We want to listen to what goes on under water along the coast: boats, whales, pile driving. For that I need a free-floating solar buoy with three hydrophones that sends its sound ashore over the mobile network. We'd build 24 a year. Aim for about 3,000 euros each in parts and outside work, and I can't pay for tooling that only makes sense for thousands.

The electronics draw 5.2 W at 12.8 V, day and night. It has to run 120 hours without sun, and keep up in our worst month, when we get about 1 kWh/m² a day on level ground. The hydrophones hang at three different depths, all at least 4 m down, and we want to be able to change them; allow 2.5 kg for them and their cable. Mostly it drifts, but sometimes we moor it: take 500 N on the mooring, up to 37 degrees off vertical. It lives in salt water and gets slapped by short seas and nudged by boats. The hull should be IP67. It must be quiet, because any click or rattle ends up in the recordings. I don't want a mast or anything else tall that catches a line.

Two people carry it, so 45 kg at most. Afloat it can be up to 2.2 m across. With whatever unbolts taken off, the hull has to go through a 1.1 m van door. It should stand on a quay without a stand. If a solar panel gets damaged, we want to swap it without opening the dry part of the buoy.

The designer's answer:

**What the sea and the sun ask for**

- Energy: 5.2 W × 24 h = 125 Wh a day. Without sun, 5.2 W × 120 h = 624 Wh.
- Mooring: 500 N at 37° is 400 N down and 300 N sideways.
- Short seas: I take 2 kPa on a panel. On 550 × 650 mm that is about 715 N.
- Handling: 45 kg between two people is 220 N a hand.

**Decisions**

1. **Four panels on wings, not on the deck.** Panels that slope about 33° in four directions collect at least cos 33° of their rating for each kWh/m² on the level. Four of 50 W give 168 Wh, or about 143 Wh after 15% losses. Three give 107 Wh, which is too little. Laid flat two by two, four panels need a deck of 1,100 × 1,300 mm, which won't pass a 1.1 m door; in one row they fill the whole 2.2 m. So each panel is a removable wing on one side of a smaller hull.

2. **Free hinges with a float at each wing's end.** A float holds about 7 litres, so a wave lifts it with 70 N. On a rigid arm, 0.58 m out, that puts 41 N m into the hull wall at each wave. A free hinge passes none of it on within its travel, and needs no motor. The travel is 30 to 44° below the horizontal, which moves the float through about 130 mm.

3. **The hull: a well under a sloping shoulder.** The well is 155 mm deep, 456 mm square at the top and 420 mm at the bottom. Less the cone in its floor, it displaces 28 litres, so with some help from the floats the waterline lies close to the well's top edge. The flange's underside is then about 120 mm above the water. Without the well, the shoulder alone would have to displace those litres, and the flange would be some 35 mm above the water. Between well and flange there are 48 litres in reserve; the mooring's 400 N uses about 40.

4. **Formed ASA shells.** Welded aluminium would block the antennas, which would then have to stand outside. Hand-laid glass laminate costs too many hours. An injection mould for an 884 mm shell can't be paid for by 24 buoys a year. Vacuum-formed ASA needs one simple tool per shell, stands sunlight and passes radio, so both antennas hang under the deck and there is no mast. The upper walls lean 15°, which also releases them from the tool. The wall is 4.5 mm.

5. **One bolted seam.** A 5 mm EPDM sponge gasket is squeezed to 3.2 mm by a nylon spacer on each of 36 M6 bolts, 92 mm apart. At 50 kPa the sponge pushes back with about 8 kN, or 220 N a bolt. The spacers take the rest of the clamp load, so the sponge can't be crushed.

6. **Quiet pivots.** Each wing turns on two acetal bushes running on 316 sleeves. Acetal needs no grease in seawater, doesn't ring, and parts steel from aluminium. Nylon bushes do the same at the panel screws and stays. I design each pivot for an estimated 520 N, from a slap under the panel with the stays taut. The bracket screws go through steel spacers into tapped backing plates, so the plastic wall carries no clamp load.

7. **Stops both ways, soft downward.** Upward, two 2 mm wire stays come taut at 30°. With 41 N m on the wing and a lever of 0.20 m, each carries about 100 N. A slap under the panel adds 715 N × 0.305 m / (2 × 0.20 m) = 545 N to each. Downward, a hollow EPDM pad on a leg meets the wall at 44° and has 30 mm of stroke. Its force is estimated at 330 N at most: 330 N × 93 mm / 637 mm³ = 48 MPa at the leg's root, and 330 N × 546 mm / (4 × 637 mm³) = 71 MPa in the middle of the head rail that carries it. A harder shove takes the wing to 61°, where two solid pads, 245 mm from the pivot, land on the bolted flange.

8. **The wing frame.** Side rails of 25 × 25 × 2 mm 6061 angle, a 20 mm square tube at the head against twist, and a 20 mm angle at the foot are welded and anodised. The panel is bonded all round, so it works as a stretched skin. The float is an 85 × 1,400 mm foam tube on a 22 mm spine, 660 mm from the hinge. Its edge is at 617.5 mm and the last cells end at 612 mm, so it covers none.

9. **Battery low, electronics above.** A 12.8 V, 60 Ah lithium iron phosphate battery holds 768 Wh. One of 50 Ah would cost less and weigh about 1 kg less, but the computer halts at 12.0 V with some charge left; with about a tenth left, it would run for 0.9 × 640 / 5.2 = 111 h, 9 h too few. The battery is strapped to a cradle in the well. Four posts, 238 mm long to clear its 208 mm case, carry a tray above it, and two braces tie the posts to the shoulder. Computer, modem and audio board sit in a bought IP68 box on that tray, as a second barrier.

10. **Mooring eye in a recess.** The eye is on the centre line, in a cone 56 mm deep, and stands 45.5 mm tall, so the buoy rests on its bottom and not on the eye. The 300 N sideways still heels the hull; how far is to be tested.

11. **Hydrophones paid out by hand.** A winch would make noise and need power. Spare cable hangs as a hank on an eye under the front wing, with a few turns round the front float. Releasable ties let out 4.6, 5.4 and 6.2 m.

**How each family is made, at 24 a year**

- Shells: vacuum formed, the lower from 7 mm sheet and the upper from 8 mm, trimmed, drilled. Forming stretches the sheet to about 1.5 and 1.7 times its area, which leaves at least 4.5 mm on average. This asks for draft and rounded edges. Some places come out thinner, so the first pair is to be measured, above all under the hinge brackets, whose seals lose their squeeze on a thin wall.
- Brackets, plates, cradle, braces and tray: laser cut, and bent where needed. No tooling.
- Rails, tubes, posts and pads: sawn from standard profiles.
- Bushes, sleeves, hydrophone cans and caps: turned.
- Handles: printed in PA12.
- Floats: bought foam tube, sawn and routed.
- Gasket and bracket seals: cut from sponge sheet.
- Power, audio and preamplifier boards: FR4, etched and populated.
- Bought: panels, battery, charge controller, dry box, computer, modem, M12 connectors, DIN 580 eyes and fasteners.

**Wires and water**

- Each panel's two leads join into one 8 mm cable, which makes a drip loop and enters its plug from below.
- Blocking diodes join the panels, since one is usually shaded. Together they give 11.2 A at most, into a 15 A controller.
- A 25 A fuse sits on the battery's strap.
- Leads from the deck have a spare turn or bight, so it can be lifted before they are unplugged.

**Order of assembly**

1. Bond studs and fit eyes in the lower shell; add spacers, foam, cradle, posts, braces and battery.
2. Wire and close the dry box, build the tray on the bench, and screw it to the posts.
3. Connect the battery before any panel.
4. Fit sockets, switch, vent, antennas and hinge brackets to the upper shell. Knot the handles' cords on the lower flange, lay the gasket, plug in the deck's leads, lower the upper shell and bolt the flange. Leak-test through the vent.
5. Build the wings, hold each between its lugs and run in the pivot studs from outside. Fit the stays.
6. Pot, plug in and hang the hydrophones.

To remove a wing: two stay screws, two pivot studs with their nuts and one plug, all outside. On the front wing the hydrophone cables must be unwound first.

**Check against the brief**

- Mass, 45 kg: met, estimated at 34 kg.
- Width afloat, 2.2 m: met from side to side, about 1.95 m with all stays taut. Diagonally, over the floats' ends, it is about 2.39 m; the buyer has to say whether 2.2 m holds there too.
- Van door, 1.1 m: met. The flange is 884 mm, about 980 mm over loose handle cords.
- 120 hours: to be tested. With about a tenth of the charge left when the computer halts, it is 0.9 × 768 / 5.2 = 133 h on paper.
- Worst month: 143 Wh against 125 Wh. To be tested.
- Three depths below 4 m: met in still water, 4.6 m for the shallowest. Moored in a current, that cable may lean only about 30°; its drag and the sinker's weight are to be worked out. They can be changed by hand at the releasable ties.
- Hydrophone load, 2.5 kg: met. The hydrophones hang from the front float and the spare cable from the array eye. All of it is 25 N, against about 50 N of spare lift in that float and 220 N for each tie.
- Mooring, 500 N: buoyancy suffices on paper. The heel and the pull on the plastic floor are to be tested.
- IP67: to be tested. Under 1 m of water the deck carries 3.8 kN, and it is the largest flat area.
- Short seas and boats: to be tested. The side rails see an estimated 106 MPa, and 6061 yields at about 115 MPa beside a weld, so the stress there has to be worked out before release. A slap from below loads stays and pivots hardest.
- Quiet: to be tested in the water. Loose handles can knock on the flange and stays can snatch taut; handle straps and a rubber link in each stay aren't in the model yet.
- No mast: met. The deck, about 0.41 m above the water, is the top but for the panels' leads.
- Sound ashore: range and data rate to be tested. The antenna is only about 0.36 m above the water.
- Salt water: not shown. The nickel-plated brass sockets outside need a salt-spray test, or 316 ones instead.
- Stands on a quay: met. The floats hang up to about 20 mm below the bottom, so the ground lifts them a little, and the hydrophones have to be laid aside.
- Panel swap with the hull shut: met, but as a whole wing, since the panel is bonded to its frame.
- Cost: not costed; parts and outside work have to be priced against the 3,000 euros before release. Formed shells, laser-cut sheet, sawn profiles and bought electronics serve it.

Still open: the stay's eye at the wing has no thimble and is a wearing part, to be looked at on every recovery. It needs a thimble or a tested wear life.

Trade-offs I accept: if two neighbouring wings are forced past about 55° together, their soft float ends meet. Opening the hull means 36 bolts.

design.py (build123d, millimetres) builds the pieces and their assembly, and ends with product, the parts list, where each made piece names the folder of its shop programs. Part 1 of 3:

FILE: design.py
"""Solar sonar buoy: a two-shell hull, four floating solar wings on free hinges, and three hydrophones."""

import functools
import math

from build123d import *


FLANGE = 884
BOLT_SQUARE = 824
BOLTS_A_SIDE = 9
BOLT_PITCH = BOLT_SQUARE / BOLTS_A_SIDE
M4_HOLE, M5_HOLE, M6_HOLE, M10_HOLE = 4.5, 5.5, 6.6, 10.5
DECK = 616
DECK_RISE = 270  # above the flange
LEAN = 15  # of the upper walls
WALL = 4.5
HULL_CORNER = 22
DECK_EDGE = 14
FOOT_BLEND = 12
SHOULDER = 770  # the lower shell, where it leaves the flange
KNUCKLE = 456  # the lower shell, where its well begins
WELL_DEPTH = 155  # battery well below the waterline
BOTTOM = 420
BOTTOM_EDGE = 18
KEEL_MOUTH, KEEL_ROOF, KEEL_DEPTH, KEEL_BLENDS = 260, 124, 56, (20, 15)  # a cone in the bottom houses the mooring eye and spreads its pull
SEAM_RISE = 130  # of the lower shell's sealing face above the knuckle
SEAM_Z = WELL_DEPTH + SEAM_RISE
GASKET_T, GASKET_OPENING = 5, 784  # soft closed-cell sponge
LIMITER, LIMITER_HOLE = (6.4, 12, 3.2), 12.5  # a spacer on each flange bolt sets the gasket's squeeze
UPPER_Z = SEAM_Z + LIMITER[2]
FLANGE_TOP = UPPER_Z + WALL
FLANGE_UNDER = SEAM_Z - WALL
DECK_Z = FLANGE_TOP + DECK_RISE
SHOULDER_SLOPE = math.degrees(math.atan2(FLANGE_UNDER - WELL_DEPTH, (SHOULDER - KNUCKLE) / 2))

# Wing hinges. On a wall, places are given along the hinge and down the slope from the deck's edge
SIDES = ("front", "right", "rear", "left")
FRONT, RIGHT, REAR = range(3)
DROOP = (34, 34, 30, 32)  # below the horizontal, in a light swell; in calm water all lie at 32 to 33
DROOP_LEAST = 30  # the stays are taut
DROOP_MOST = 44  # the stop pad meets the wall; it gives 5 degrees under a lifted wing's weight, and the floats still clear each other
PIVOT_DOWN = 52
PIVOT_OFF = 24
BED_T, BED_SQUEEZE = 3, 1  # closed-cell sponge under each bracket
BRACKET_OFF = BED_T - BED_SQUEEZE
SPACER, SPACER_HOLE = (5.3, 8, WALL + BRACKET_OFF), 8.2  # through wall and seal, so that a bracket is clamped steel on steel
PIVOT_RISE = PIVOT_OFF - BRACKET_OFF
BRACKET_T = 3
BRACKET_BEND = 4
BRACKET_LENGTH = 80
LUG_HEIGHT = 31
LUG_CORNER = 3
BRACKET_FOOT = 28
BRACKET_SCREW_IN = 18  # from the lug's outer face
BRACKET_SCREW_PITCH = 56
BACKING, BACKING_WINDOW = (22, 72, 5), (12, 40)
PIVOT_HOLE = 6.2
PIVOT_STUD, PIVOT_STUD_IN = 35, 9  # its length, and how much of it is in the sleeve
SLEEVE_D, SLEEVE_LENGTH, COLLAR_D, COLLAR_T = 10, 14, 14, 1.5
CLIP, CLIP_GROOVE = (8, 16, 1), 1.1  # DIN 6799: it keeps the sleeve in its bush while the wing is off
BUSH_D, BUSH_BODY, BUSH_FLANGE_D, BUSH_FLANGE_T = 13, 6, 18, 2
BUSH_PRESS, BUSH_BARB, BARB_PLAY = 0.1, 0.3, 0.3  # on the diameter; the barb stands behind the rail
RUNNING_PLAY, END_PLAY = 0.3, 0.8  # room for the pressed bush, the welded frame and a warm hull
LEAD_IN = 0.3

# Wing frame. On a wing, x runs along the hinge, -y down the slope from it, z off the rails' middle
WING_WIDTH = 550
RAIL, RAIL_T = 25, 2
RAIL_HEAD = 12  # beyond the pivot
RAIL_TOP = RAIL / 2
FLOAT_REACH = 660
RAIL_FOOT = FLOAT_REACH + 8
STAY_REACH = 560
FOOT_RAIL, FOOT_RAIL_T = 20, 1.5
TUBE, TUBE_WALL, HEAD_RAIL_REACH, DRAIN_HOLE = 20, 1.5, 13, 4  # square tube of head rail and stop leg
LINER_HOLE = 7  # nylon parts every screw and stay from the aluminium
SCREW_BUSH, STAY_BUSH = (5.2, RAIL_T, 11, 1), (4, 4, 11, 2)  # bore, body, and the flange's diameter and thickness
SPINE_D, SPINE_WALL, SPINE_LENGTH = 22, 1.5, 1020
PLUG_HEAD, PLUG_STEM = 3, 12  # the spine's end plugs
FLOAT_RISE = RAIL_TOP + SPINE_D / 2
SADDLE_T, SADDLE_HORN, SADDLE_NOSE, SADDLE_INSET = 3, 17, 55, 3  # partly inside the float, from the spine's axis; a weld runs in the inset
LEG_LENGTH, STOP_TILT = 115, 18  # the stop leg leaves the head rail at this angle below the wing
PAD, PAD_WALL, PAD_CORNER = (44, 52), 11, 15  # a hollow buffer with 30 of stroke, so that leg, head rail and wall never take more than 330 N
RAIL_PAD, RAIL_PAD_CORNER, RAIL_PAD_REACH = (16, 25, 35), 3, 245  # a wave or a boat drives the wing on to 61 degrees, where these land on the flange's edge
LUG_X = WING_WIDTH / 2 + BUSH_FLANGE_T + END_PLAY + COLLAR_T  # the lug's inner face
CLIP_AT = COLLAR_T + BUSH_FLANGE_T + BUSH_BODY + 2 * END_PLAY  # from the lug

# Solar panel
PANEL_HEAD = 20  # beyond the pivot
PANEL_LENGTH = 650
PANEL_T = 2.5
PANEL_CORNER = 8
PANEL_TOP = RAIL_TOP + PANEL_T
PANEL_SCREW_SPAN = 520
PANEL_SCREW_REACH = (-3, 620)
CELL, HALF_CELL, CELL_GAP, CELL_CORNER, CELL_T = 125, 62, 2, 11, 0.5
CELL_COLUMNS, CELL_ROWS = 4, 8
CELL_HEAD = 102  # from the pivot to the first row
RIBBON = 1.5
JUNCTION_X = 168
JUNCTION_BODY = (46, 60, 15)
JUNCTION_HEAD = (62, 32, 17)
JUNCTION_LENGTH = 78
LEAD_D, LEAD_PITCH, LEAD_RISE = 5, 18, 7
LEAD_JOINT, LEAD_JOINT_AT, PANEL_CABLE_D, DRIP_LOOP = (18, 40, 12), (-45, 90), 8, 35  # both leads are moulded into one round cable

# Float: closed-cell polyethylene foam
FLOAT_D, FLOAT_LENGTH = 85, 1400
SLIT = 2
SLIT_TURN = 35  # from the wing's plane: the slit faces the hull
FOAM_ROOM = 1  # round the panel
POCKET_ROOM, POCKET_CORNER, POCKET_FLOOR = 4, 6.5, 2  # round each rail's end and saddle; its floor lies above the float's axis
TIE_PLACES = (-490, -290, 290, 490)
TIE_W, TIE_T, TIE_BITE = 4.8, 1.3, 0.4
TIE_HEAD = (8, 8, 5.6)

# Handles and stays
HANDLE_D, HANDLE_LENGTH, HANDLE_BORE = 26, 136, 8
HANDLE_OUT = 562  # from the centre, along the diagonal
GRIP_PATCH, GRIP_PITCH, GRIP_RIB_PITCH, GRIP_DEPTH = (32, 16), 66, 6, 2
CORD_D, CORD_HOLE, KNOT_D, KNOT_TURNS = 4, 5, 14, 3
KNOT_HOLE = 17  # gasket and upper shell lift off over the knots, which bear on the lower flange alone
CORD_HOLE_AT = (422, 342)
STAY_D, SHEATH_D, STAY_TAIL = 2, 3, 120  # 7 x 19 wire rope; nylon tube over the eye at the wing
CRIMP, CRIMP_ALONG = (6, 10), (0.13, 0.84)  # the sleeves of the two eyes, as shares of the stay
EYE_GIVE = 6  # the two eyes spring open by so much before a slack stay sags
TANG, KEEPER = (110, 18, 5), (42, 18, 2)
THIMBLE, THIMBLE_ROOT, THIMBLE_PITCH = (5.3, 16, 5.5), 12, 24

# Hydrophones: a capped, air-backed piezo tube potted in a can, between a sinker and its preamplifier
CAN_D, CAN_H = 40, 66
CAN_EDGE = 1
CAN_FLOOR, CAN_BORE = 2, 36
CAP_T, CAP_SPIGOT, GLUE_PLAY = 4, 8, 0.1
BOOT_D, BOOT_H, BOOT_HOLE = 12, 14, 9
SINKER_D, SINKER_H = 35, 10
PIEZO_D, PIEZO_BORE, PIEZO_H, PIEZO_CAP_T, POTTING_H = 26, 22, 20, 2, 27
PIEZO_LEAD_X, PIEZO_LEAD_D = 13.7, 1  # the inner electrode is wrapped round to the outside
PREAMP_D, BOARD_T = 35.6, 1.6
POTTING_Z = CAN_FLOOR + SINKER_H
PREAMP_Z = POTTING_Z + POTTING_H
CABLE_POTTING_Z = PREAMP_Z + BOARD_T + 1.5
ARRAY_CABLE_D = 6
COIL = ((0, 298), (0.5, 306), (1, 345), (1.25, 371), (4.25, 467))  # turns, and where the first cable lies along the float
COIL_SPREAD, COIL_TURNS = 9, (2.25, 3.25, 4.25)
HANK_R, HANK_TURNS, HANK_PITCH = 60, 12, 6.2  # spare cable under the front wing, one layer for each hydrophone
BIGHT = ((105, -300, 165), (115, -400, 45), (125, -590, 40), (185, -705, 90))  # slack for the front wing's swing, under water
HANG = (52, 55, 36)  # each boot below the float's axis
COIL_R = FLOAT_D / 2 + TIE_T + ARRAY_CABLE_D / 2
COIL_TIE_SPAN = (TIE_PLACES[2] - TIE_W, COIL[0][1] + 2 * COIL_SPREAD + ARRAY_CABLE_D / 2)  # along the float

# Fittings in the shells, all under the wings or the flange
PANEL_SOCKET_AT = (-105, 120)  # M12 T power sockets, of the same sizes as the array's
SOCKET_D, SOCKET_DOWN, SOCKET_PLACES = 16, 205, (-160, -115, -70)  # M12 A sockets, M16 x 1.5 in the wall
SOCKET_FLANGE, SOCKET_TAIL, SOCKET_DEEP, SOCKET_NUT = (20, 4), 15, 9, (19, 3)
PLUG_D, PLUG_TURN, PLUG_ARM = 19, 26, 29
STUD_D = 12  # switch, vent and antennas
SWITCH_AT, SWITCH_CASE = (60, 170), (30, 18, 26)
VENT_AT = (120, 150)
FITTING_PLAY = 0.5
EYE_OUT, EYE_RING, EYE_BORE, EYE_COLLAR, EYE_THREAD = 306, 45, 25, (25, 8), 17  # DIN 580 M10
EYE_PLATE, EYE_WASHER = (80, 80, 3), (M10_HOLE, 30, 2.5)  # behind the mooring eye, and behind the array's
EYE_WIRE, EYE_RISE = (EYE_RING - EYE_BORE) / 2, 23
HANK_DROP = EYE_WIRE / 2 + 0.2 + TIE_T  # from the middle of the eye's wire

# Battery and its seat
BONDED_BASE, BONDED_LENGTH = (38, 1.5), 100
CRADLE_SPACER = (8, 14, 80)  # the cradle's floor stands 13 over the mooring eye's thread
POST_GRID, POST_AF, POST_H, POST_THREAD, POST_PILOT = (330, 200), 12, 238, 22, (5, 26)
CRADLE, CRADLE_T, CRADLE_BEND, CRADLE_LIP = (360, 230), 1.5, 1.5, 20
CRADLE_TAB, RELIEF = 110, 8  # the tab at each end of the battery; the straps' slots hold it sideways
WINDOW_CORNER = 8
BATTERY, BATTERY_CORNER, TERMINAL_AT, TERMINAL = (229, 138, 208), 8, (90, 50), (16, 3)  # 12.8 V 60 Ah
STRAP_W, STRAP_T, STRAP_X, STRAP_SLOT, BUCKLE = 25, 1.2, 45, (32, 4), (32, 44, 10)
LUG_LENGTH, LUG_RISE, LUG_T, WAVE_WASHER = 26, 3, 1, (6.4, 12, 0.5)
COVER_H, COVER_T, COVER_GRIP = 13, 2, 0.6  # over the plus terminal
BUCKLE_Y = -45
FUSE_HOLDER, FUSE_AT, FUSE_RISE = (18, 56, 26), (-42, 45), 5  # on the strap beside the plus terminal
RESERVE = (35, CRADLE[1], CRADLE_SPACER[2])  # under the cradle, threaded on its spacers
PROBE, PROBE_Y = (30, 14, 6), -180
SPACER_Z = WALL + BONDED_BASE[1]
CRADLE_Z = SPACER_Z + CRADLE_SPACER[2]
CRADLE_TOP = CRADLE_Z + CRADLE_T
BATTERY_TOP = CRADLE_TOP + BATTERY[2]
POST_TOP = CRADLE_TOP + POST_H

# A forked brace ties each pair of posts to the lower shell's shoulder
BRACE_T, BRACE_BEND, BRACE_ARM = 1.5, 1.5, 25
BRACE_EAR = (12, 16)  # from the post to the ear's end, and to its bend
BRACE_FOOT, BRACE_UP = (36, 90), 155  # the bonded foot, and how far up the shoulder it begins
BRACE_CROTCH, BRACE_STRAIGHT = (145, 46), 6  # the crotch, from the ears' bend, and its width; the straight edge beside each bend

# Electronics tray
TRAY, TRAY_T, TRAY_LIP, TRAY_BEND = (410, 400), 1.5, 16, 1.5
TRAY_Z = POST_TOP + BRACE_T
TRAY_TOP = TRAY_Z + TRAY_T
CLINCH_HOLE, STANDOFF_D = 5.4, 4.2
GROMMET, GROMMET_AT = (19, 25, 28.5, 2), (140, 50)  # the battery's plug passes through it
CONTROLLER, CONTROLLER_AT, CONTROLLER_GRID, BASE_T = (100, 113, 40), (100, 132), (80, 102), 3
CONTROLLER_WAYS, CONTROLLER_PITCH, CONTROLLER_RISE = {"battery": -36, "load": -9, "panels": 19}, 7, 14
CONTROLLER_STEP, DATA_PORT_AT, DATA_PORT = (18, 24), (5, 31), (10, 5)  # the serial port, JST PH, stands over the terminals' step
BATTERY_SOCKET, SOCKET_AT, SOCKET_SCREW_PITCH, SOCKET_RISE = (24, 22, 26), (52, GROMMET_AT[1]), 32, 18
BATTERY_PLUG, BATTERY_PLUG_IN, BATTERY_PLUG_KEY, BATTERY_POLES = (24, 16, 8), 8, 2, 8
DESICCANT, DESICCANT_AT = (44, 100, 14), (-182, 10)
POWER_BOARD, POWER_AT, POWER_GRID, POWER_RISE, POWER_HOLE = (120, 80), (-95, 135), (110, 70), 8.5, 3.2
POWER_PLUGS = {"J1": (-40, 40, 90), "J2": (-20, 40, 90), "J3": (0, 40, 90), "J4": (20, 40, 90),
               "J5": (60, 16, 0), "J6": (60, -12, 0), "J7": (-17, -40, 270), "J8": (12, -40, 270), "J9": (38, -40, 270),
               "J10": (60, 2, 0)}  # mouth and the way it faces
TRAY_WINDOWS = (((0, -90), (280, 170)), (FUSE_AT, (40, 56)), (POWER_AT, (90, 60)), (CONTROLLER_AT, (60, 80)))  # under the dry box, over the fuse, and under board and controller
POWER_PITCH, POWER_PLUG_RISE, BOARD_CORNER = 5.08, 4.5, 3
PANEL_JACKS, COMPUTER_PITCH, SWITCH_PITCH = ("J3", "J4", "J2", "J1"), 3.81, 7.62  # each voltage has a family of plugs that fits no other header
ANTENNA_WEB, ANTENNA_DROP, ANTENNA_FLANGE, ANTENNA_T, ANTENNA_PITCH = (240, 80), 45, 25, 1.5, 130
CELL_ANTENNA, POSITION_ANTENNA, ANTENNA_STUD = (80, 28), (54, 22), 14

# Dry box and what it holds, from the middle of its underside
BOX, BOX_Y, BOX_WALL, BOX_CORNER, LID_H, BOX_SEAL_T = (300, 200, 70), -90, 3, 10, 19, 1
BOX_POST, BOX_FEET, BOX_FOOT, BOX_BOSSES, BOX_BOSS = 16, (316, 70), (20, 16, 4), (250, 120), (10, 6)
GLAND_D, GLAND_AF, GLAND_H, GLAND_THREAD, GLAND_NUT = 12, 15, 21, 8, (18, 5)  # M12 x 1.5
SMA_D, SMA_FLANGE, SMA_THREAD, SMA_FERRULE, SMA_NUT = 6.35, (11, 2), 13, (4.5, 11), (8, 2)  # SMA bulkhead jack, 1/4-36, fitted from inside the box
SMA_PITCH, SMA_PLUG, SMA_GRIP = 0.706, (8, 8, 20), 5  # the plug's nut takes so much of the thread
BOX_PORT_Z, BOX_SOCKETS, BOX_GLANDS, BOX_JACKS = 42, (-90, -55, -20, 15), (-98, 92), (-124, 116)  # x: sockets in front, glands and antenna jacks behind
BOX_PLATE, BOX_PLATE_CLIP = (284, 170, 1.5), 16
BOX_PLATE_WINDOWS = (((-18, -48), (120, 50)), ((68, 36), (84, 70)))
COMPUTER_AT, COMPUTER, COMPUTER_GRID, COMPUTER_RISE, COMPUTER_HOLE = (-45, 15), (85, 56), (58, 49), 6.5, 2.7  # Raspberry Pi hole pattern
COMPUTER_PORTS = ((-17.8, 16, 13.5), (1, 14.5, 16), (19, 14.5, 16))  # network and USB: y, width, height
AUDIO_BOARD, AUDIO_RISE = (65, 56), 11  # Raspberry Pi HAT outline
AUDIO_PLUGS = {"J3": (-18, -28, 270), "J4": (-7, -28, 270), "J5": (4, -28, 270), "J6": (16, -28, 270), "J2": (-32.5, 7, 180), "J7": (-32.5, -9, 180)}
JST_RISE = 3
MODEM, MODEM_AT, MODEM_PORTS = (64, 74.5, 25), (87, -47), (-18, 5, 23)  # network, supply and antenna, on its rear face
DRIVE, DRIVE_AT = (60, 32, 10), (-20, 66)
NAVIGATOR, NAVIGATOR_AT, NAVIGATOR_PORTS = (44, 36, 14), (-112, -36), (-12, 10)  # antenna and data, on its rear face
NETWORK_PLUG, USB_PLUG, DISK_PLUG, DATA_PLUG = (25, 14, 11), (28, 16, 8), (22, 12, 6.4), (14, 11, 6)  # what stands out of the jack: RJ45, USB-A, USB-C, JST PH
BOX_FLOOR = BOX_WALL + BOX_BOSS[1]
BOX_DECK = BOX_FLOOR + BOX_PLATE[2]

# Wiring
WIRE_D, THIN_WIRE_D = 5, 3.5  # 6 mm2 wire or a sheathed cable; 1.5 mm2 wire
NETWORK_LEAD_D, SIGNAL_LEAD_D = 4, 3
TWIN_PITCH = 6  # of two leads in one socket or joint
LOOP_D = 110  # each lead from the deck has a spare turn or bight, so that the deck can be lifted before it is unplugged
PLUG_LENGTH, PLUG_HEIGHTS, PLUG_GAP, PLUG_DEPTH = 10, (15, 11), 0.5, 8  # MSTB and MC screw plugs: the body, how far it stands off the header, and its nose

# Standard parts
SCREW_HEADS = {"cap": {5: (8.5, 5, 4), 6: (10, 6, 5)}, "button": {4: (7.6, 2.2, 2.5), 5: (9.5, 2.75, 3), 6: (10.5, 3.3, 4)},
               "pan": {2.5: (5, 2.1, 2.5), 3: (5.6, 2.4, 3), 4: (8, 3.1, 4)}}  # diameter, height, key or recess
WASHERS = {5: (5.3, 10, 1), 6: (6.4, 12, 1.6)}  # ISO 7089
LARGE_WASHER = (6.4, 18, 1.6)  # ISO 7093
NUTS = {5: (8, 4.7, 6.2), 6: (10, 5.2, 7)}  # ISO 7040: across flats, hexagon, height
WASHER_T, SMALL_WASHER_T, SEAL_WASHER_T = WASHERS[6][2], WASHERS[5][2], 2

UP = (Align.CENTER, Align.CENTER, Align.MIN)
DOWN = (Align.CENTER, Align.CENTER, Align.MAX)
FLIP = Rot(180, 0, 0)
BELOW = (0, 0, -1)
BOTH = (-1, 1)
FOUR = range(4)


def quarter(side):
    return Rot(0, 0, 90 * side)


def on_wall(side, along, down, off=0):
    """A place on an upper wall: z points out of the hull, y up the slope."""
    return quarter(side) * Pos(0, -DECK / 2, DECK_Z) * Rot(90 - LEAN, 0, 0) * Pos(along, -down, off)


def on_shoulder(side):
    height = WELL_DEPTH + (EYE_OUT - KNUCKLE / 2) * math.tan(math.radians(SHOULDER_SLOPE))
    return quarter(side) * Pos(0, -EYE_OUT, height) * Rot(180 - SHOULDER_SLOPE, 0, 0)


def on_wing(side, droop=None):
    return on_wall(side, 0, PIVOT_DOWN, PIVOT_OFF) * Rot((droop or DROOP[side]) - 90 + LEAN, 0, 0)


def on_float(side):
    return on_wing(side) * Pos(0, -FLOAT_REACH, FLOAT_RISE)


def grid(width, depth, centre=(0, 0)):
    return [(centre[0] + sx * width / 2, centre[1] + sy * depth / 2) for sx in BOTH for sy in BOTH]


def point(place, x=0, y=0, z=0):
    return (place * Pos(x, y, z)).position


UPPER_PLACE = Pos(0, 0, UPPER_Z)
LOWER_PLACE = Pos(0, 0, SEAM_Z) * FLIP
BOX_PLACE = Pos(0, BOX_Y, TRAY_TOP)
FLANGE_BOLTS = [tuple(point(quarter(side), n * BOLT_PITCH - BOLT_SQUARE / 2, -BOLT_SQUARE / 2))[:2] for side in FOUR for n in range(BOLTS_A_SIDE)]
CORD_HOLES = [tuple(point(quarter(side), -a, -b))[:2] for side in FOUR for a, b in (CORD_HOLE_AT, CORD_HOLE_AT[::-1])]
BRACKET_SCREW_X = LUG_X + BRACKET_T - BRACKET_SCREW_IN
BRACKET_SCREWS = [on_wall(side, sx * BRACKET_SCREW_X, PIVOT_DOWN + sy * BRACKET_SCREW_PITCH / 2) for side in FOUR for sx in BOTH for sy in BOTH]
BACKING_HOLES = [(0, s * BRACKET_SCREW_PITCH / 2) for s in BOTH]
PANEL_SOCKETS = [on_wall(side, *PANEL_SOCKET_AT) for side in FOUR]
ARRAY_SOCKETS = [on_wall(FRONT, along, SOCKET_DOWN) for along in SOCKET_PLACES]
SWITCH_PLACE, VENT_PLACE = on_wall(REAR, *SWITCH_AT), on_wall(RIGHT, *VENT_AT)
EYES = [on_shoulder(FRONT), Pos(0, 0, KEEL_DEPTH) * FLIP * Rot(0, 0, 90)]  # for the array and for the mooring
UPPER_HOLES = ([(at, SPACER_HOLE) for at in BRACKET_SCREWS] + [(at, SOCKET_D + FITTING_PLAY) for at in ARRAY_SOCKETS + PANEL_SOCKETS]
               + [(at, STUD_D + FITTING_PLAY) for at in (SWITCH_PLACE, VENT_PLACE)])
LOWER_HOLES = [(at, M10_HOLE) for at in EYES]
PANEL_SCREWS = [(sx * PANEL_SCREW_SPAN / 2, -reach) for reach in PANEL_SCREW_REACH for sx in BOTH]
BOX_SOCKET_PLACES, BOX_GLAND_PLACES, BOX_JACK_PLACES = ([Pos(x, wall * BOX[1] / 2, BOX_PORT_Z) * Rot(-90 * wall, 0, 0) for x in places]
                                                        for places, wall in ((BOX_SOCKETS, -1), (BOX_GLANDS, 1), (BOX_JACKS, 1)))
BOX_POSTS = grid(BOX[0] - BOX_POST, BOX[1] - BOX_POST)
TRAY_NUTS = grid(*BOX_FEET, (0, BOX_Y)) + grid(*CONTROLLER_GRID, CONTROLLER_AT) + [(SOCKET_AT[0], SOCKET_AT[1] + s * SOCKET_SCREW_PITCH / 2) for s in BOTH]
TRAY_HOLES = [(at, M6_HOLE) for at in grid(*POST_GRID)] + [(GROMMET_AT, GROMMET[1])]
TRAY_SEATS = [(at, CLINCH_HOLE) for at in TRAY_NUTS] + [(at, STANDOFF_D) for at in grid(*POWER_GRID, POWER_AT)]
BOX_PLATE_HOLES = [(at, M4_HOLE) for at in grid(*BOX_BOSSES)]
BOX_PLATE_SEATS = [(at, STANDOFF_D) for at in grid(*COMPUTER_GRID, COMPUTER_AT)]
STRAP_SLOTS = grid(2 * STRAP_X, BATTERY[1] + STRAP_T)
BRACE_HOLES = [(0, s * POST_GRID[1] / 2) for s in BOTH]
THIMBLE_HOLES = [(s * THIMBLE_PITCH / 2, 0) for s in BOTH]
RESERVE_HOLES = [((0, s * POST_GRID[1] / 2), CRADLE_SPACER[1]) for s in BOTH]
HEAD_RAIL_LENGTH, INNER_WIDTH = WING_WIDTH - 2 * RAIL_T, WING_WIDTH - 2 * RAIL  # between the side rails' webs, and between their flanges
DRAIN_HOLES = [(s * INNER_WIDTH / 2, 0, -TUBE / 2) for s in BOTH]

# The float's cut-outs, as (x from, x to, y from, floor); each is open toward the hinge and downward
FOOT_REBATE = (-WING_WIDTH / 2 - POCKET_ROOM, WING_WIDTH / 2 + POCKET_ROOM, FLOAT_REACH + PANEL_HEAD - PANEL_LENGTH - FOAM_ROOM, PANEL_TOP + FOAM_ROOM - FLOAT_RISE)
RAIL_POCKETS = [(*sorted((s * (INNER_WIDTH / 2 - POCKET_ROOM), s * (WING_WIDTH / 2 + SADDLE_T + POCKET_ROOM))), -SADDLE_HORN - POCKET_ROOM, POCKET_FLOOR) for s in BOTH]

# Each shell's outside from the flange inward, as (half width, height above the sealing face, blend)
UPPER_OUTLINE = ((DECK / 2 + DECK_RISE * math.tan(math.radians(LEAN)), WALL, FOOT_BLEND), (DECK / 2, WALL + DECK_RISE, DECK_EDGE))
LOWER_OUTLINE = ((SHOULDER / 2, WALL, FOOT_BLEND), (KNUCKLE / 2, SEAM_RISE, FOOT_BLEND), (BOTTOM / 2, SEAM_Z, BOTTOM_EDGE))
KEEL_OUTLINE = ((KEEL_MOUTH / 2, SEAM_Z, KEEL_BLENDS[0]), (KEEL_ROOF / 2, SEAM_Z - KEEL_DEPTH, KEEL_BLENDS[1]))


def circles(holes):
    """A sketch of holes, each given as (place, diameter)."""
    with BuildSketch() as sketch:
        for d in sorted({d for _, d in holes}):
            with Locations(*[at for at, size in holes if size == d]):
                Circle(d / 2)
    return sketch.sketch


def turned(*outline):
    """A round piece from its half section, as (radius, z)."""
    with BuildPart() as part:
        with BuildSketch(Plane.XZ):
            Polygon(*outline, align=None)
        revolve(axis=Axis.Z)
    return part.part


def ring(bore, outside, height):
    return turned((bore / 2, 0), (outside / 2, 0), (outside / 2, height), (bore / 2, height))


def hexagon(across_flats, height, z=0):
    with BuildPart() as part:
        with BuildSketch(Plane.XY.offset(z)):
            RegularPolygon(across_flats / 2, 6, major_radius=False)
        extrude(amount=height)
    return part.part


def slab(size, corner, edge=0, holes=()):
    """A block on z = 0 with round upright corners, a broken top edge and through holes."""
    with BuildPart() as part:
        with BuildSketch():
            RectangleRounded(size[0], size[1], corner)
        extrude(amount=size[2])
        if edge:
            chamfer(part.edges().group_by(Axis.Z)[-1], edge)
        if holes:
            extrude(circles(holes), amount=size[2], mode=Mode.SUBTRACT)
    return part.part


# Hull

def inset_outline(outline, inset):
    """An outline that begins and ends level, moved into the hull."""
    slopes = [0, *(math.atan2(b[1] - a[1], a[0] - b[0]) for a, b in zip(outline, outline[1:])), 0]
    levels = []
    for (half, z, blend), before, after in zip(outline, slopes, slopes[1:]):
        mean, mitre = (before + after) / 2, inset / math.cos((after - before) / 2)
        levels.append((half - mitre * math.sin(mean), z - mitre * math.cos(mean), blend + (inset if after > before else -inset)))
    return levels


@functools.cache
def hull_body(outline, inset, plate, below, keel=()):
    """A shell's solid form on a square plate that reaches down to -below; with the wall as inset, the room inside it."""
    levels = inset_outline(outline, inset)
    with BuildPart() as body:
        if len(levels) == 2:  # walls of one slope
            (foot, z, _), (_, top, _) = levels
            with BuildSketch(Plane.XY.offset(z)):
                Rectangle(2 * foot, 2 * foot)
            extrude(amount=top - z, taper=LEAN)
            fillet(body.edges().filter_by(Plane.XY, reverse=True), HULL_CORNER - inset)
        else:
            for half, z, _ in levels:
                with BuildSketch(Plane.XY.offset(z)):
                    RectangleRounded(2 * half, 2 * half, HULL_CORNER - inset)
            loft(ruled=True)
        with Locations((0, 0, -below)):
            Box(plate, plate, below + levels[0][1], align=UP)
        for half, z, blend in levels:
            level = body.edges().filter_by_position(Axis.Z, z - 0.01, z + 0.01)
            fillet(level.filter_by(lambda e: max(abs(e.center().X), abs(e.center().Y)) < half + 0.01), blend)
        if keel:
            rims = inset_outline(keel, inset)
            add(turned((0, rims[0][1]), *[rim[:2] for rim in rims], (0, rims[-1][1])), mode=Mode.SUBTRACT)
            for radius, _, blend in rims:
                fillet(body.edges().filter_by(GeomType.CIRCLE).filter_by(lambda e: abs(e.radius - radius) < 0.01), blend)
    return body.part


def flange_holes(bolt_hole, cord_hole):
    return [(at, bolt_hole) for at in FLANGE_BOLTS] + [(at, cord_hole) for at in CORD_HOLES]


def shell(outline, place, wall_holes, cord_hole, keel=()):
    with BuildPart() as part:
        add(hull_body(outline, 0, FLANGE, 0, keel))
        add(hull_body(outline, WALL, FLANGE + 2 * WALL, WALL, keel), mode=Mode.SUBTRACT)
        extrude(circles(flange_holes(M6_HOLE, cord_hole)), amount=WALL, mode=Mode.SUBTRACT)
        for d in sorted({d for _, d in wall_holes}):
            with Locations(*[place.inverse() * at for at, size in wall_holes if size == d]):
                Cylinder(d / 2, 3 * WALL, mode=Mode.SUBTRACT)
    return part.part


def make_upper_shell():
    return shell(UPPER_OUTLINE, UPPER_PLACE, UPPER_HOLES, KNOT_HOLE)


def make_lower_shell():
    return shell(LOWER_OUTLINE, LOWER_PLACE, LOWER_HOLES, CORD_HOLE, KEEL_OUTLINE)


def make_gasket():
    with BuildPart() as gasket:
        with BuildSketch():
            Rectangle(FLANGE, FLANGE)
            RectangleRounded(GASKET_OPENING, GASKET_OPENING, HULL_CORNER, mode=Mode.SUBTRACT)
            add(circles(flange_holes(LIMITER_HOLE, KNOT_HOLE)), mode=Mode.SUBTRACT)
        extrude(amount=GASKET_T)
    return gasket.part


def bent_strip(plane, outline, thickness, radius, length):
    """Sheet of one thickness, bent where the outline of its outer face turns; it grows to the outline's left."""
    steps = [(Vector(b) - Vector(a)).normalized() for a, b in zip(outline, outline[1:])]
    lefts = [Vector(-step.Y, step.X) for step in steps]
    inner = [Vector(p) + (a + b) * thickness / (1 + a.dot(b)) for p, a, b in zip(outline, lefts[:1] + lefts, lefts + lefts[-1:])]
    with BuildPart() as strip:
        with BuildSketch(plane) as section:
            Polygon(*outline, *[(p.X, p.Y) for p in inner[::-1]], align=None)
            for outer, opposite, before, after in zip(outline[1:], inner[1:], steps, steps[1:]):
                wide, tight = (outer, opposite) if before.cross(after).Z > 0 else (opposite, outer)
                fillet(section.vertices().sort_by_distance(Vector(wide))[0], radius + thickness)
                fillet(section.vertices().sort_by_distance(Vector(tight))[0], radius)
        extrude(amount=length / 2, both=True, dir=plane.z_dir)
    return strip.part


def make_hinge_bracket():
    """The foot lies on z = 0 toward -x; the lug's outer face is x = 0."""
    with BuildPart() as bracket:
        add(bent_strip(Plane.XZ, ((-BRACKET_FOOT, 0), (0, 0), (0, LUG_HEIGHT)), BRACKET_T, BRACKET_BEND, BRACKET_LENGTH))
        fillet(bracket.edges().filter_by(Axis.X).group_by(Axis.Z)[-1] + bracket.edges().filter_by(Axis.Z).group_by(Axis.X)[0], LUG_CORNER)
        with Locations(*[(-BRACKET_SCREW_IN, s * BRACKET_SCREW_PITCH / 2) for s in BOTH]):
            Cylinder(M5_HOLE / 2, BRACKET_T, align=UP, mode=Mode.SUBTRACT)
        with Locations((0, 0, PIVOT_RISE)):
            Cylinder(PIVOT_HOLE / 2, 2 * BRACKET_T, rotation=(0, 90, 0), mode=Mode.SUBTRACT)
    return bracket.part


def make_bracket_seal():
    """It lies under the bracket's whole foot."""
    with BuildPart() as seal:
        with BuildSketch():
            with Locations((-BRACKET_FOOT / 2, 0)):
                RectangleRounded(BRACKET_FOOT, BRACKET_LENGTH, LUG_CORNER)
            add(circles([((-BRACKET_SCREW_IN, y), SPACER_HOLE) for _, y in BACKING_HOLES]), mode=Mode.SUBTRACT)
        extrude(amount=BED_T)
    return seal.part


def backing_blank():
    with BuildSketch() as outline:
        RectangleRounded(*BACKING[:2], LUG_CORNER)
        RectangleRounded(*BACKING_WINDOW, LUG_CORNER, mode=Mode.SUBTRACT)
    return outline.face()


def make_backing_plate():
    with BuildPart() as plate:
        extrude(backing_blank(), amount=BACKING[2])
        extrude(circles([(at, 5) for at in BACKING_HOLES]), amount=BACKING[2], mode=Mode.SUBTRACT)  # tapped M5
    return plate.part


def make_pivot_sleeve():
    """Its collar bears on the lug at z = 0; it is tapped M6 right through."""
    r, groove = (SLEEVE_D - RUNNING_PLAY) / 2, CLIP[0] / 2
    return turned((3, 0), (COLLAR_D / 2 - LEAD_IN, 0), (COLLAR_D / 2, LEAD_IN), (COLLAR_D / 2, COLLAR_T), (r, COLLAR_T), (r, CLIP_AT), (groove, CLIP_AT),
                  (groove, CLIP_AT + CLIP_GROOVE), (r, CLIP_AT + CLIP_GROOVE), (r, SLEEVE_LENGTH - LEAD_IN), (r - LEAD_IN, SLEEVE_LENGTH), (3, SLEEVE_LENGTH))


def make_pivot_bush():
    """The flange seats on z = 0; the body goes down through the rail, and its ramp ends in a barb."""
    bore, seat, barb = SLEEVE_D / 2, (BUSH_D + BUSH_PRESS) / 2, -RAIL_T - BARB_PLAY
    return turned((bore, -BUSH_BODY), (seat - LEAD_IN, -BUSH_BODY), (seat + BUSH_BARB / 2, barb - BARB_PLAY), (seat + BUSH_BARB / 2, barb), (seat, barb), (seat, 0),
                  (BUSH_FLANGE_D / 2, 0), (BUSH_FLANGE_D / 2, BUSH_FLANGE_T), (bore + LEAD_IN, BUSH_FLANGE_T), (bore, BUSH_FLANGE_T - LEAD_IN))


def tang_blank():
    with BuildSketch() as outline:
        SlotOverall(*TANG[:2])
        add(circles([((s * BOLT_PITCH / 2, 0), M6_HOLE) for s in BOTH]), mode=Mode.SUBTRACT)
    return outline.face()


def make_stay_tang():
    with BuildPart() as tang:
        extrude(tang_blank(), amount=TANG[2])
        extrude(circles([(at, 5) for at in THIMBLE_HOLES]), amount=TANG[2], mode=Mode.SUBTRACT)  # tapped M5
    return tang.part


def make_stay_keeper():
    """It bridges a tang's two thimbles, so that a slack eye cannot drop off."""
    return slab(KEEPER, 2 * LUG_CORNER, holes=[(at, M5_HOLE) for at in THIMBLE_HOLES])


def make_thimble():
    bore, outside, height = THIMBLE
    with BuildPart() as thimble:
        with BuildSketch(Plane.XZ):
            with Locations((bore / 2, 0)):
                Rectangle((outside - bore) / 2, height, align=Align.MIN)
            with Locations((outside / 2, height / 2)):
                SlotOverall(outside - THIMBLE_ROOT, 1.2 * STAY_D, mode=Mode.SUBTRACT)
        revolve(axis=Axis.Z)
    return thimble.part


def make_eye_plate():
    return slab(EYE_PLATE, WINDOW_CORNER, holes=[((0, 0), M10_HOLE)])


def make_handle():
    """A toggle along z with two ribbed oval patches on each side."""
    r, half = HANDLE_D / 2, HANDLE_LENGTH / 2
    with BuildPart() as handle:
        Cylinder(r, HANDLE_LENGTH)
        fillet(handle.edges().filter_by(GeomType.CIRCLE), r / 2)
        with BuildSketch(Plane.XZ):
            with GridLocations(0, GRIP_PITCH, 1, 2):
                Ellipse(GRIP_PATCH[1] / 2, GRIP_PATCH[0] / 2)
                with GridLocations(0, GRIP_RIB_PITCH, 1, 4):
                    Rectangle(GRIP_PATCH[1], GRIP_DEPTH, mode=Mode.SUBTRACT)
        extrude(amount=HANDLE_D, both=True, mode=Mode.SUBTRACT)
        Cylinder(r - GRIP_DEPTH, 2 * half - r)
        Cylinder(HANDLE_BORE / 2, HANDLE_LENGTH, mode=Mode.SUBTRACT)
        mouths = handle.edges().filter_by(GeomType.CIRCLE).filter_by(lambda e: abs(e.radius - HANDLE_BORE / 2) < 0.01)
        fillet(mouths, GRIP_DEPTH)
    return handle.part


# Wings

def rail_holes(hand):
    """A side rail's holes as (mouth, way in, diameter); hand is 1 on the right of a wing and -1 on its left."""
    top = [((hand * reach, (WING_WIDTH - PANEL_SCREW_SPAN) / 2, 0), (0, 0, 1), LINER_HOLE) for reach in PANEL_SCREW_REACH]
    return [((0, 0, RAIL_TOP), (0, 1, 0), BUSH_D), ((hand * STAY_REACH, 0, RAIL_TOP), (0, 1, 0), LINER_HOLE), *top]


def rail(start, end, holes=(), leg=RAIL, wall=RAIL_T):
    """Equal angle along x with its heel on the axis: the leg along y carries the panel."""
    with BuildPart() as part:
        with BuildSketch(Plane.YZ.offset(start)):
            Polygon((0, 0), (leg, 0), (leg, wall), (wall, wall), (wall, leg), (0, leg), align=None)
        extrude(amount=end - start, dir=(1, 0, 0))
        for mouth, way, d in holes:
            with Locations(Plane(mouth, z_dir=way)):
                Cylinder(d / 2, wall, align=UP, mode=Mode.SUBTRACT)
    return part.part


def make_right_rail():
    return rail(-RAIL_HEAD, RAIL_FOOT, rail_holes(1))


def make_left_rail():
    with BuildPart() as part:
        add(make_right_rail())
        mirror(about=Plane.YZ, mode=Mode.REPLACE)
    return part.part


def make_foot_rail():
    return rail(-INNER_WIDTH / 2, INNER_WIDTH / 2, leg=FOOT_RAIL, wall=FOOT_RAIL_T)


def tube_section(plane):
    with BuildSketch(plane) as section:
        Rectangle(TUBE, TUBE)
        Rectangle(TUBE - 2 * TUBE_WALL, TUBE - 2 * TUBE_WALL, mode=Mode.SUBTRACT)
    return section.sketch


def make_head_rail():
    """A closed section along x: it keeps the frame from twisting, and carries the stop leg."""
    with BuildPart() as tube:
        extrude(tube_section(Plane.YZ), amount=HEAD_RAIL_LENGTH / 2, both=True)
        with Locations(*DRAIN_HOLES):
            Cylinder(DRAIN_HOLE / 2, TUBE_WALL, align=UP, mode=Mode.SUBTRACT)
    return tube.part


def make_stop_leg():
    """Along y from its open end to the mitre that meets the head rail."""
    with BuildPart() as leg:
        extrude(tube_section(Plane.XZ), amount=LEG_LENGTH + TUBE, dir=(0, 1, 0))
        split(bisect_by=Plane(Pos(0, LEG_LENGTH) * Rot(90 - STOP_TILT, 0, 0)))
    return leg.part


def make_spine_saddle():
    """A lap plate on a rail's web. The spine's axis is the origin; x points to the hinge, y off the panel."""
    top, bottom = RAIL_TOP - FLOAT_RISE - SADDLE_INSET, SADDLE_INSET - RAIL_TOP - FLOAT_RISE
    with BuildPart() as saddle:
        with BuildSketch() as outline:
            Polygon((-SADDLE_HORN, 0), (-SADDLE_HORN, top), (FLOAT_REACH - RAIL_FOOT, bottom), (SADDLE_NOSE, bottom), (SADDLE_NOSE, top),
                    (SADDLE_HORN - top, top), (SADDLE_HORN, 0), align=None)
            fillet(outline.vertices(), LUG_CORNER)
            Circle(SPINE_D / 2, mode=Mode.SUBTRACT)
        extrude(amount=SADDLE_T)
    return saddle.part


def make_panel_tape():
    with BuildPart() as tape:
        Box(INNER_WIDTH, TUBE, RAIL_T, align=UP)
    return tape.part


def make_liner(bore, body, flange_d, flange_t, lip=0):
    """A nylon bush: its flange seats on z = 0, and its mouths are rounded to the lip."""
    seat = (LINER_HOLE - GLUE_PLAY) / 2
    with BuildPart() as liner:
        add(turned((bore / 2, -body), (seat, -body), (seat, 0), (flange_d / 2, 0), (flange_d / 2, flange_t), (bore / 2, flange_t)))
        if lip:
            fillet(liner.edges().filter_by(GeomType.CIRCLE).filter_by(lambda e: abs(e.radius - bore / 2) < 0.01), lip)
    return liner.part


def make_spine():
    return ring(SPINE_D - 2 * SPINE_WALL, SPINE_D, SPINE_LENGTH)


def make_spine_plug():
    """Its head seats on z = 0."""
    r, stem = SPINE_D / 2, (SPINE_D - GLUE_PLAY) / 2 - SPINE_WALL
    return turned((0, 0), (stem - 2, 0), (stem - 2, -PLUG_STEM), (stem - 0.6, -PLUG_STEM), (stem, 2 - PLUG_STEM), (stem, 0), (r, 0), (r - 1, PLUG_HEAD), (0, PLUG_HEAD))


def make_stop_pad():
    """A slice of hollow fender profile, as wide as its leg."""
    with BuildPart() as pad:
        with BuildSketch(Plane.YZ):
            RectangleRounded(*PAD, PAD_CORNER)
            RectangleRounded(PAD[0] - 2 * PAD_WALL, PAD[1] - 2 * PAD_WALL, PAD_CORNER - PAD_WALL, mode=Mode.SUBTRACT)
        extrude(amount=TUBE / 2, both=True)
    return pad.part


def make_rail_pad():
    """A slice of solid rubber profile along y; it lies against a side rail's flange and web."""
    with BuildPart() as pad:
        with BuildSketch(Plane.XZ):
            RectangleRounded(RAIL_PAD[0], RAIL_PAD[2], RAIL_PAD_CORNER)
        extrude(amount=RAIL_PAD[1] / 2, both=True)
    return pad.part


def make_float():
    """A slit foam tube along x, with a rebate for the panel's foot and a pocket for each rail."""
    with BuildPart() as foam:
        with BuildSketch(Plane.YZ):
            Circle(FLOAT_D / 2)
            Circle(SPINE_D / 2, mode=Mode.SUBTRACT)
            Rectangle(FLOAT_D, SLIT, rotation=-SLIT_TURN, align=(Align.MIN, Align.CENTER), mode=Mode.SUBTRACT)
        extrude(amount=FLOAT_LENGTH / 2, both=True)
        for start, end, back, floor in (FOOT_REBATE, *RAIL_POCKETS):
            with BuildSketch(Plane.XY.offset(floor)):
                with Locations((start, back)):
                    RectangleRounded(end - start, FLOAT_D, POCKET_CORNER, align=Align.MIN)
            extrude(amount=-FLOAT_D, mode=Mode.SUBTRACT)
    return foam.part


def cable_tie(inside, head):
    """A tie round a section, with its head on the +x side."""
    with BuildPart() as tie:
        extrude(offset(inside, TIE_T, mode=Mode.PRIVATE), amount=TIE_W / 2, both=True)
        with Locations((head + TIE_HEAD[2] / 2, 0, 0)):
            Box(*TIE_HEAD[::-1])
        extrude(inside, amount=TIE_HEAD[0], both=True, mode=Mode.SUBTRACT)
    return tie.part


def make_tie():
    with BuildSketch() as foam:
        Circle(FLOAT_D / 2 - TIE_BITE)
    return cable_tie(foam.sketch, FLOAT_D / 2 - TIE_BITE)


def make_coil_tie():
    """It seizes the three cables to the float's tie; x points away from the float, y along it."""
    depth = TIE_BITE + TIE_T + ARRAY_CABLE_D
    with BuildSketch() as bundle:
        RectangleRounded(depth, COIL_TIE_SPAN[1] - COIL_TIE_SPAN[0], TIE_T, align=(Align.MIN, Align.CENTER))
    return cable_tie(bundle.sketch, depth)


def make_array_tie():
    """It takes a turn round the eye's wire, whose middle is the origin, and goes on round the hank; x points down."""
    depth = 3 * HANK_PITCH
    with BuildSketch() as bundle:
        Circle(HANK_DROP - TIE_T)
        with Locations((HANK_DROP, 0)):
            RectangleRounded(depth, (HANK_TURNS + 1) * HANK_PITCH, ARRAY_CABLE_D / 2, align=(Align.MIN, Align.CENTER))
    return cable_tie(bundle.sketch, HANK_DROP + depth)


def make_panel_laminate():
    with BuildPart() as laminate:
        with BuildSketch():
            with Locations((0, PANEL_HEAD - PANEL_LENGTH / 2)):
                RectangleRounded(WING_WIDTH, PANEL_LENGTH, PANEL_CORNER)
            with Locations(*PANEL_SCREWS):
                Circle(M5_HOLE / 2, mode=Mode.SUBTRACT)
        extrude(amount=PANEL_T)
    return laminate.part


def make_cell_string():
    """Thirty-two half cells in series, joined by their ribbons."""
    whole, across = 2 * HALF_CELL + CELL_GAP, CELL + CELL_GAP
    down, length = whole + CELL_GAP, CELL_ROWS * (HALF_CELL + CELL_GAP) - CELL_GAP
    with BuildSketch() as pair:
        Rectangle(CELL, whole)
        chamfer(pair.vertices(), CELL_CORNER)
        Rectangle(CELL, CELL_GAP, mode=Mode.SUBTRACT)
    with BuildPart() as cells:
        with BuildSketch():
            with Locations((0, -CELL_HEAD - length / 2)):
                with GridLocations(across, down, CELL_COLUMNS, CELL_ROWS // 2):
                    add(pair.sketch)
                with GridLocations(across, 0, CELL_COLUMNS, 1):
                    Rectangle(RIBBON, length)
                with Locations(*[((n - 1) * across, (-1) ** (n + 1) * (length - HALF_CELL) / 2) for n in range(CELL_COLUMNS - 1)]):
                    Rectangle(2 * CELL_GAP, RIBBON)
        extrude(amount=CELL_T)
    return cells.part


def make_junction_box():
    """Its lead end is y = 0; the wide head points down the wing."""
    with BuildPart() as box:
        with Locations((0, -JUNCTION_BODY[1] / 2)):
            add(slab(JUNCTION_BODY, 7, edge=5))
        with Locations((0, JUNCTION_HEAD[1] / 2 - JUNCTION_LENGTH)):
            add(slab(JUNCTION_HEAD, 13, edge=4))
        with BuildSketch(Plane.XY.offset(JUNCTION_HEAD[2])):  # the recess in the head
            with Locations((0, JUNCTION_HEAD[1] / 2 - JUNCTION_LENGTH)):
                SlotOverall(JUNCTION_HEAD[0] - 16, JUNCTION_HEAD[1] - 18)
        extrude(amount=-1.5, mode=Mode.SUBTRACT)
        with Locations((0, -14, JUNCTION_BODY[2])):  # the lid's catch
            Box(14, 3, 2, mode=Mode.SUBTRACT)
        with Locations(*[(s * LEAD_PITCH / 2, 0, LEAD_RISE) for s in BOTH]):
            Cylinder(LEAD_D, 2 * LEAD_D, rotation=(90, 0, 0))
            Cylinder(LEAD_D / 2, 2 * LEAD_D, rotation=(90, 0, 0), mode=Mode.SUBTRACT)
    return box.part


def make_lead_joint():
    """Two leads enter at +y, and one round cable leaves at -y."""
    with BuildPart() as joint:
        Box(*LEAD_JOINT)
        fillet(joint.edges().filter_by(Axis.Y), LEAD_JOINT[2] / 3)
        for d, x, end in ((PANEL_CABLE_D, 0, -1), *[(LEAD_D, s * TWIN_PITCH / 2, 1) for s in BOTH]):
            with Locations((x, end * LEAD_JOINT[1] / 2)):
                Cylinder(d / 2, 2 * PLUG_DEPTH, rotation=(90, 0, 0), mode=Mode.SUBTRACT)
    return joint.part

# Hydrophones

def make_can():
    r, bore = CAN_D / 2, CAN_BORE / 2
    return turned((0, 0), (r - CAN_EDGE, 0), (r, CAN_EDGE), (r, CAN_H), (bore + LEAD_IN, CAN_H), (bore, CAN_H - LEAD_IN), (bore, CAN_FLOOR), (0, CAN_FLOOR))


def make_cap():
    r, spigot = CAN_D / 2, (CAN_BORE - GLUE_PLAY) / 2
    return turned((BOOT_HOLE / 2, -CAP_SPIGOT), (spigot - CAN_EDGE, -CAP_SPIGOT), (spigot, CAN_EDGE - CAP_SPIGOT), (spigot, 0),
                  (r, 0), (r, CAP_T - CAN_EDGE), (r - CAN_EDGE, CAP_T), (BOOT_HOLE / 2, CAP_T))


def make_boot():
    bore, stem = ARRAY_CABLE_D / 2, (BOOT_HOLE - GLUE_PLAY) / 2
    return turned((bore, -CAP_SPIGOT), (stem, -CAP_SPIGOT), (stem, 0), (BOOT_D / 2, 0), (bore + 1, BOOT_H), (bore, BOOT_H))


def make_piezo():
    return ring(PIEZO_BORE, PIEZO_D, PIEZO_H)


def disc(d, height):
    with BuildPart() as part:
        Cylinder(d / 2, height, align=UP)
    return part.part


def make_sinker():
    return disc(SINKER_D, SINKER_H)


def make_potting():
    """The first pour fills the can round the capped tube, up to the board."""
    with BuildPart() as resin:
        Cylinder(CAN_BORE / 2, POTTING_H, align=UP)
        Cylinder(PIEZO_D / 2, PIEZO_H + 2 * PIEZO_CAP_T, align=UP, mode=Mode.SUBTRACT)
        with Locations(*[(s * PIEZO_LEAD_X, 0, PIEZO_H) for s in BOTH]):
            Cylinder(PIEZO_LEAD_D / 2, POTTING_H, align=UP, mode=Mode.SUBTRACT)
    return resin.part


def make_cable_potting():
    """The second pour fills the can from the board to the cap, and seals the cable's jacket."""
    return ring(ARRAY_CABLE_D, CAN_BORE, CAN_H - CAP_SPIGOT - CABLE_POTTING_Z)


def make_preamplifier():
    return disc(PREAMP_D, BOARD_T)


# Battery seat and tray

def windows(openings):
    """A sketch of openings, each given as (middle, size)."""
    with BuildSketch() as sketch:
        for at, size in openings:
            with Locations(at):
                RectangleRounded(*size, WINDOW_CORNER)
    return sketch.sketch


def cradle_openings():
    """What is cut from the cradle's floor: room and reliefs round each tab, the straps' slots and the studs' holes."""
    with BuildSketch() as openings:
        with PolarLocations(BATTERY[0] / 2, 2):
            Rectangle(CRADLE[0] / 2, CRADLE_TAB + 2 * RELIEF, align=(Align.MIN, Align.CENTER))
            with GridLocations(0, CRADLE_TAB + RELIEF, 1, 2):
                SlotOverall(2 * RELIEF, RELIEF)
        with Locations(*STRAP_SLOTS):
            SlotOverall(*STRAP_SLOT)
        add(circles([(at, M6_HOLE) for at in grid(*POST_GRID)]))
    return openings.sketch


def make_cradle():
    """Its underside is z = 0. Two lips stiffen it, a tab stands at each end of the battery, and its whole floor guards the battery from the mooring eye."""
    x, y = BATTERY[0] / 2 + CRADLE_BEND + CRADLE_T, CRADLE[1] / 2
    with BuildPart() as cradle:
        add(bent_strip(Plane.YZ, ((-y, CRADLE_LIP), (-y, 0), (y, 0), (y, CRADLE_LIP)), CRADLE_T, CRADLE_BEND, CRADLE[0]))
        extrude(cradle_openings(), amount=CRADLE_T, mode=Mode.SUBTRACT)
        add(bent_strip(Plane.XZ, ((-x, CRADLE_LIP), (-x, 0), (x, 0), (x, CRADLE_LIP)), CRADLE_T, CRADLE_BEND, CRADLE_TAB))
        fillet(cradle.edges().group_by(Axis.Z)[-1].filter_by(lambda e: e.length < 2 * CRADLE_T), LUG_CORNER)
    return cradle.part


def brace_outline():
    """The brace's underside, as (outward, up) from the top of its posts: ear, arm and foot."""
    slope = math.radians(SHOULDER_SLOPE)
    foot = [(KNUCKLE / 2 + up * math.cos(slope) - WALL * math.sin(slope) - POST_GRID[0] / 2, WELL_DEPTH + up * math.sin(slope) + WALL * math.cos(slope) - POST_TOP)
            for up in (BRACE_UP, BRACE_UP + BRACE_FOOT[0])]
    return ((-BRACE_EAR[0], 0), (BRACE_EAR[1], 0), *foot)


def brace_fork(ear_length, arm_length, foot_length):
    """The brace in the plane of its arms, from the ears' bend along x; the edges run straight past each bend."""
    outer, inner, foot = (POST_GRID[1] + BRACE_ARM) / 2, (POST_GRID[1] - BRACE_ARM) / 2, BRACE_FOOT[1] / 2
    half = [(arm_length + foot_length, foot), (arm_length - BRACE_STRAIGHT, foot), (BRACE_STRAIGHT, outer), (-ear_length, outer), (-ear_length, inner),
            (BRACE_STRAIGHT, inner), (BRACE_CROTCH[0], BRACE_CROTCH[1] / 2)]
    with BuildSketch() as fork:
        Polygon(*half, *[(x, -y) for x, y in half[::-1]], align=None)
        fillet(fork.vertices(), WINDOW_CORNER)
    return fork.sketch


def make_tray_brace():
    """Its ears are clamped between two posts and the tray; its foot is bonded to the shoulder."""
    outline = brace_outline()
    ear_bend, foot_bend = (Vector(x, 0, z) for x, z in outline[1:3])
    arm = foot_bend - ear_bend
    with BuildPart() as brace:
        add(bent_strip(Plane.XZ, outline, BRACE_T, BRACE_BEND, POST_GRID[1] + 2 * BRACE_ARM))
        with BuildSketch(Plane(ear_bend, x_dir=arm, z_dir=arm.cross(Vector(0, 1, 0)))):
            add(brace_fork(2 * sum(BRACE_EAR), arm.length, 2 * BRACE_FOOT[0]))
        extrude(amount=BRACE_FOOT[0], both=True, mode=Mode.INTERSECT)
        corners = brace.edges().filter_by(lambda e: abs(e.length - BRACE_T) < 0.01).group_by(Axis.X)
        fillet(corners[0] + corners[-1], WINDOW_CORNER)
        extrude(circles([(at, M6_HOLE) for at in BRACE_HOLES]), amount=BRACE_T, mode=Mode.SUBTRACT)
    return brace.part


def make_post():
    with BuildPart() as post:
        add(hexagon(POST_AF, POST_H))
        with Locations(Pos(0, 0, 0), Pos(0, 0, POST_H) * FLIP):
            Cylinder(3, POST_THREAD, align=UP, mode=Mode.SUBTRACT)  # tapped M6
            Cylinder(POST_PILOT[0] / 2, POST_PILOT[1], align=UP, mode=Mode.SUBTRACT)
    return post.part


def make_cradle_spacer():
    return ring(*CRADLE_SPACER)


def make_reserve_foam():
    with BuildPart() as foam:
        Box(*RESERVE, align=UP)
        extrude(circles(RESERVE_HOLES), amount=RESERVE[2], mode=Mode.SUBTRACT)
    return foam.part


def make_tray():
    """Its underside is z = 0; a lip turns down along the front and the rear."""
    y, lip = TRAY[1] / 2, TRAY_T - TRAY_LIP
    with BuildPart() as tray:
        add(bent_strip(Plane.YZ, ((y, lip), (y, TRAY_T), (-y, TRAY_T), (-y, lip)), TRAY_T, TRAY_BEND, TRAY[0]))
        fillet(tray.edges().filter_by(Axis.Y).group_by(Axis.Z)[0], LUG_CORNER)
        extrude(circles(TRAY_HOLES + TRAY_SEATS), amount=TRAY_T, mode=Mode.SUBTRACT)
        extrude(windows(TRAY_WINDOWS), amount=TRAY_T, mode=Mode.SUBTRACT)
    return tray.part


def make_antenna_bracket():
    """A top-hat section; the underside of its web is z = 0."""
    x, rise = ANTENNA_WEB[0] / 2, ANTENNA_DROP - ANTENNA_T
    with BuildPart() as bracket:
        add(bent_strip(Plane.XZ, ((-x - ANTENNA_FLANGE, rise), (-x, rise), (-x, 0), (x, 0), (x, rise), (x + ANTENNA_FLANGE, rise)), ANTENNA_T, ANTENNA_T, ANTENNA_WEB[1]))
        ends = bracket.edges().filter_by(Axis.Z).group_by(Axis.X)
        fillet(ends[0] + ends[-1], LUG_CORNER)
        extrude(circles([((s * ANTENNA_PITCH / 2, 0), STUD_D + FITTING_PLAY) for s in BOTH]), amount=ANTENNA_T, mode=Mode.SUBTRACT)
    return bracket.part


def box_plate_blank():
    with BuildSketch() as outline:
        Rectangle(*BOX_PLATE[:2])
        chamfer(outline.vertices(), BOX_PLATE_CLIP)
        add(circles(BOX_PLATE_HOLES), mode=Mode.SUBTRACT)
        add(windows(BOX_PLATE_WINDOWS), mode=Mode.SUBTRACT)
    return outline.face()


def make_box_plate():
    with BuildPart() as plate:
        extrude(box_plate_blank(), amount=BOX_PLATE[2])
        extrude(circles(BOX_PLATE_SEATS), amount=BOX_PLATE[2], mode=Mode.SUBTRACT)
    return plate.part


def make_power_board():
    return slab((*POWER_BOARD, BOARD_T), BOARD_CORNER, holes=[(at, POWER_HOLE) for at in grid(*POWER_GRID)])


def make_audio_board():
    return slab((*AUDIO_BOARD, BOARD_T), BOARD_CORNER, holes=[(at, COMPUTER_HOLE) for at in grid(*COMPUTER_GRID)])


# Bought units

def make_battery():
    with BuildPart() as battery:
        add(slab(BATTERY, BATTERY_CORNER))
        with Locations(*[(s * TERMINAL_AT[0], TERMINAL_AT[1], BATTERY[2]) for s in BOTH]):
            Cylinder(TERMINAL[0] / 2, TERMINAL[1], align=UP)
            Cylinder(3, 20, mode=Mode.SUBTRACT)  # M6 terminals
    return battery.part


def make_strap():
    """Round the battery and under the cradle, with its cam buckle on top."""
    height = BATTERY_TOP - CRADLE_Z
    with BuildPart() as strap:
        with Locations((0, 0, -STRAP_T)):
            Box(STRAP_W, BATTERY[1] + 2 * STRAP_T, height + 2 * STRAP_T, align=UP)
        fillet(strap.edges().filter_by(Axis.X), STRAP_T)
        Box(STRAP_W, BATTERY[1], height, align=UP, mode=Mode.SUBTRACT)
        with Locations((0, BUCKLE_Y, height)):
            add(slab(BUCKLE, 3, edge=2))
    return strap.part


def make_battery_lug():
    with BuildPart() as lug:
        with BuildSketch():
            Circle(6)
            Rectangle(LUG_LENGTH / 2, 7, align=(Align.MIN, Align.CENTER))
            Circle(3.2, mode=Mode.SUBTRACT)
        extrude(amount=LUG_T)
        with Locations(Pos(LUG_LENGTH, 0, LUG_RISE) * Rot(0, 90, 0)):
            Cylinder(3.4, LUG_LENGTH - 11, align=DOWN)
            Cylinder(WIRE_D / 2, 8, align=DOWN, mode=Mode.SUBTRACT)
    return lug.part


def make_terminal_cover():
    """A rubber hood that grips the terminal and covers the lug along x."""
    r, tunnel = (TERMINAL[0] - COVER_GRIP) / 2, 7
    with BuildPart() as cover:
        for wall, mode in ((COVER_T, Mode.ADD), (0, Mode.SUBTRACT)):
            Cylinder(r + wall, COVER_H - COVER_T + wall, align=UP, mode=mode)
            Box(LUG_LENGTH + COVER_T, tunnel + 2 * wall, COVER_H - COVER_T + wall, align=(Align.MIN, Align.CENTER, Align.MIN), mode=mode)
    return cover.part
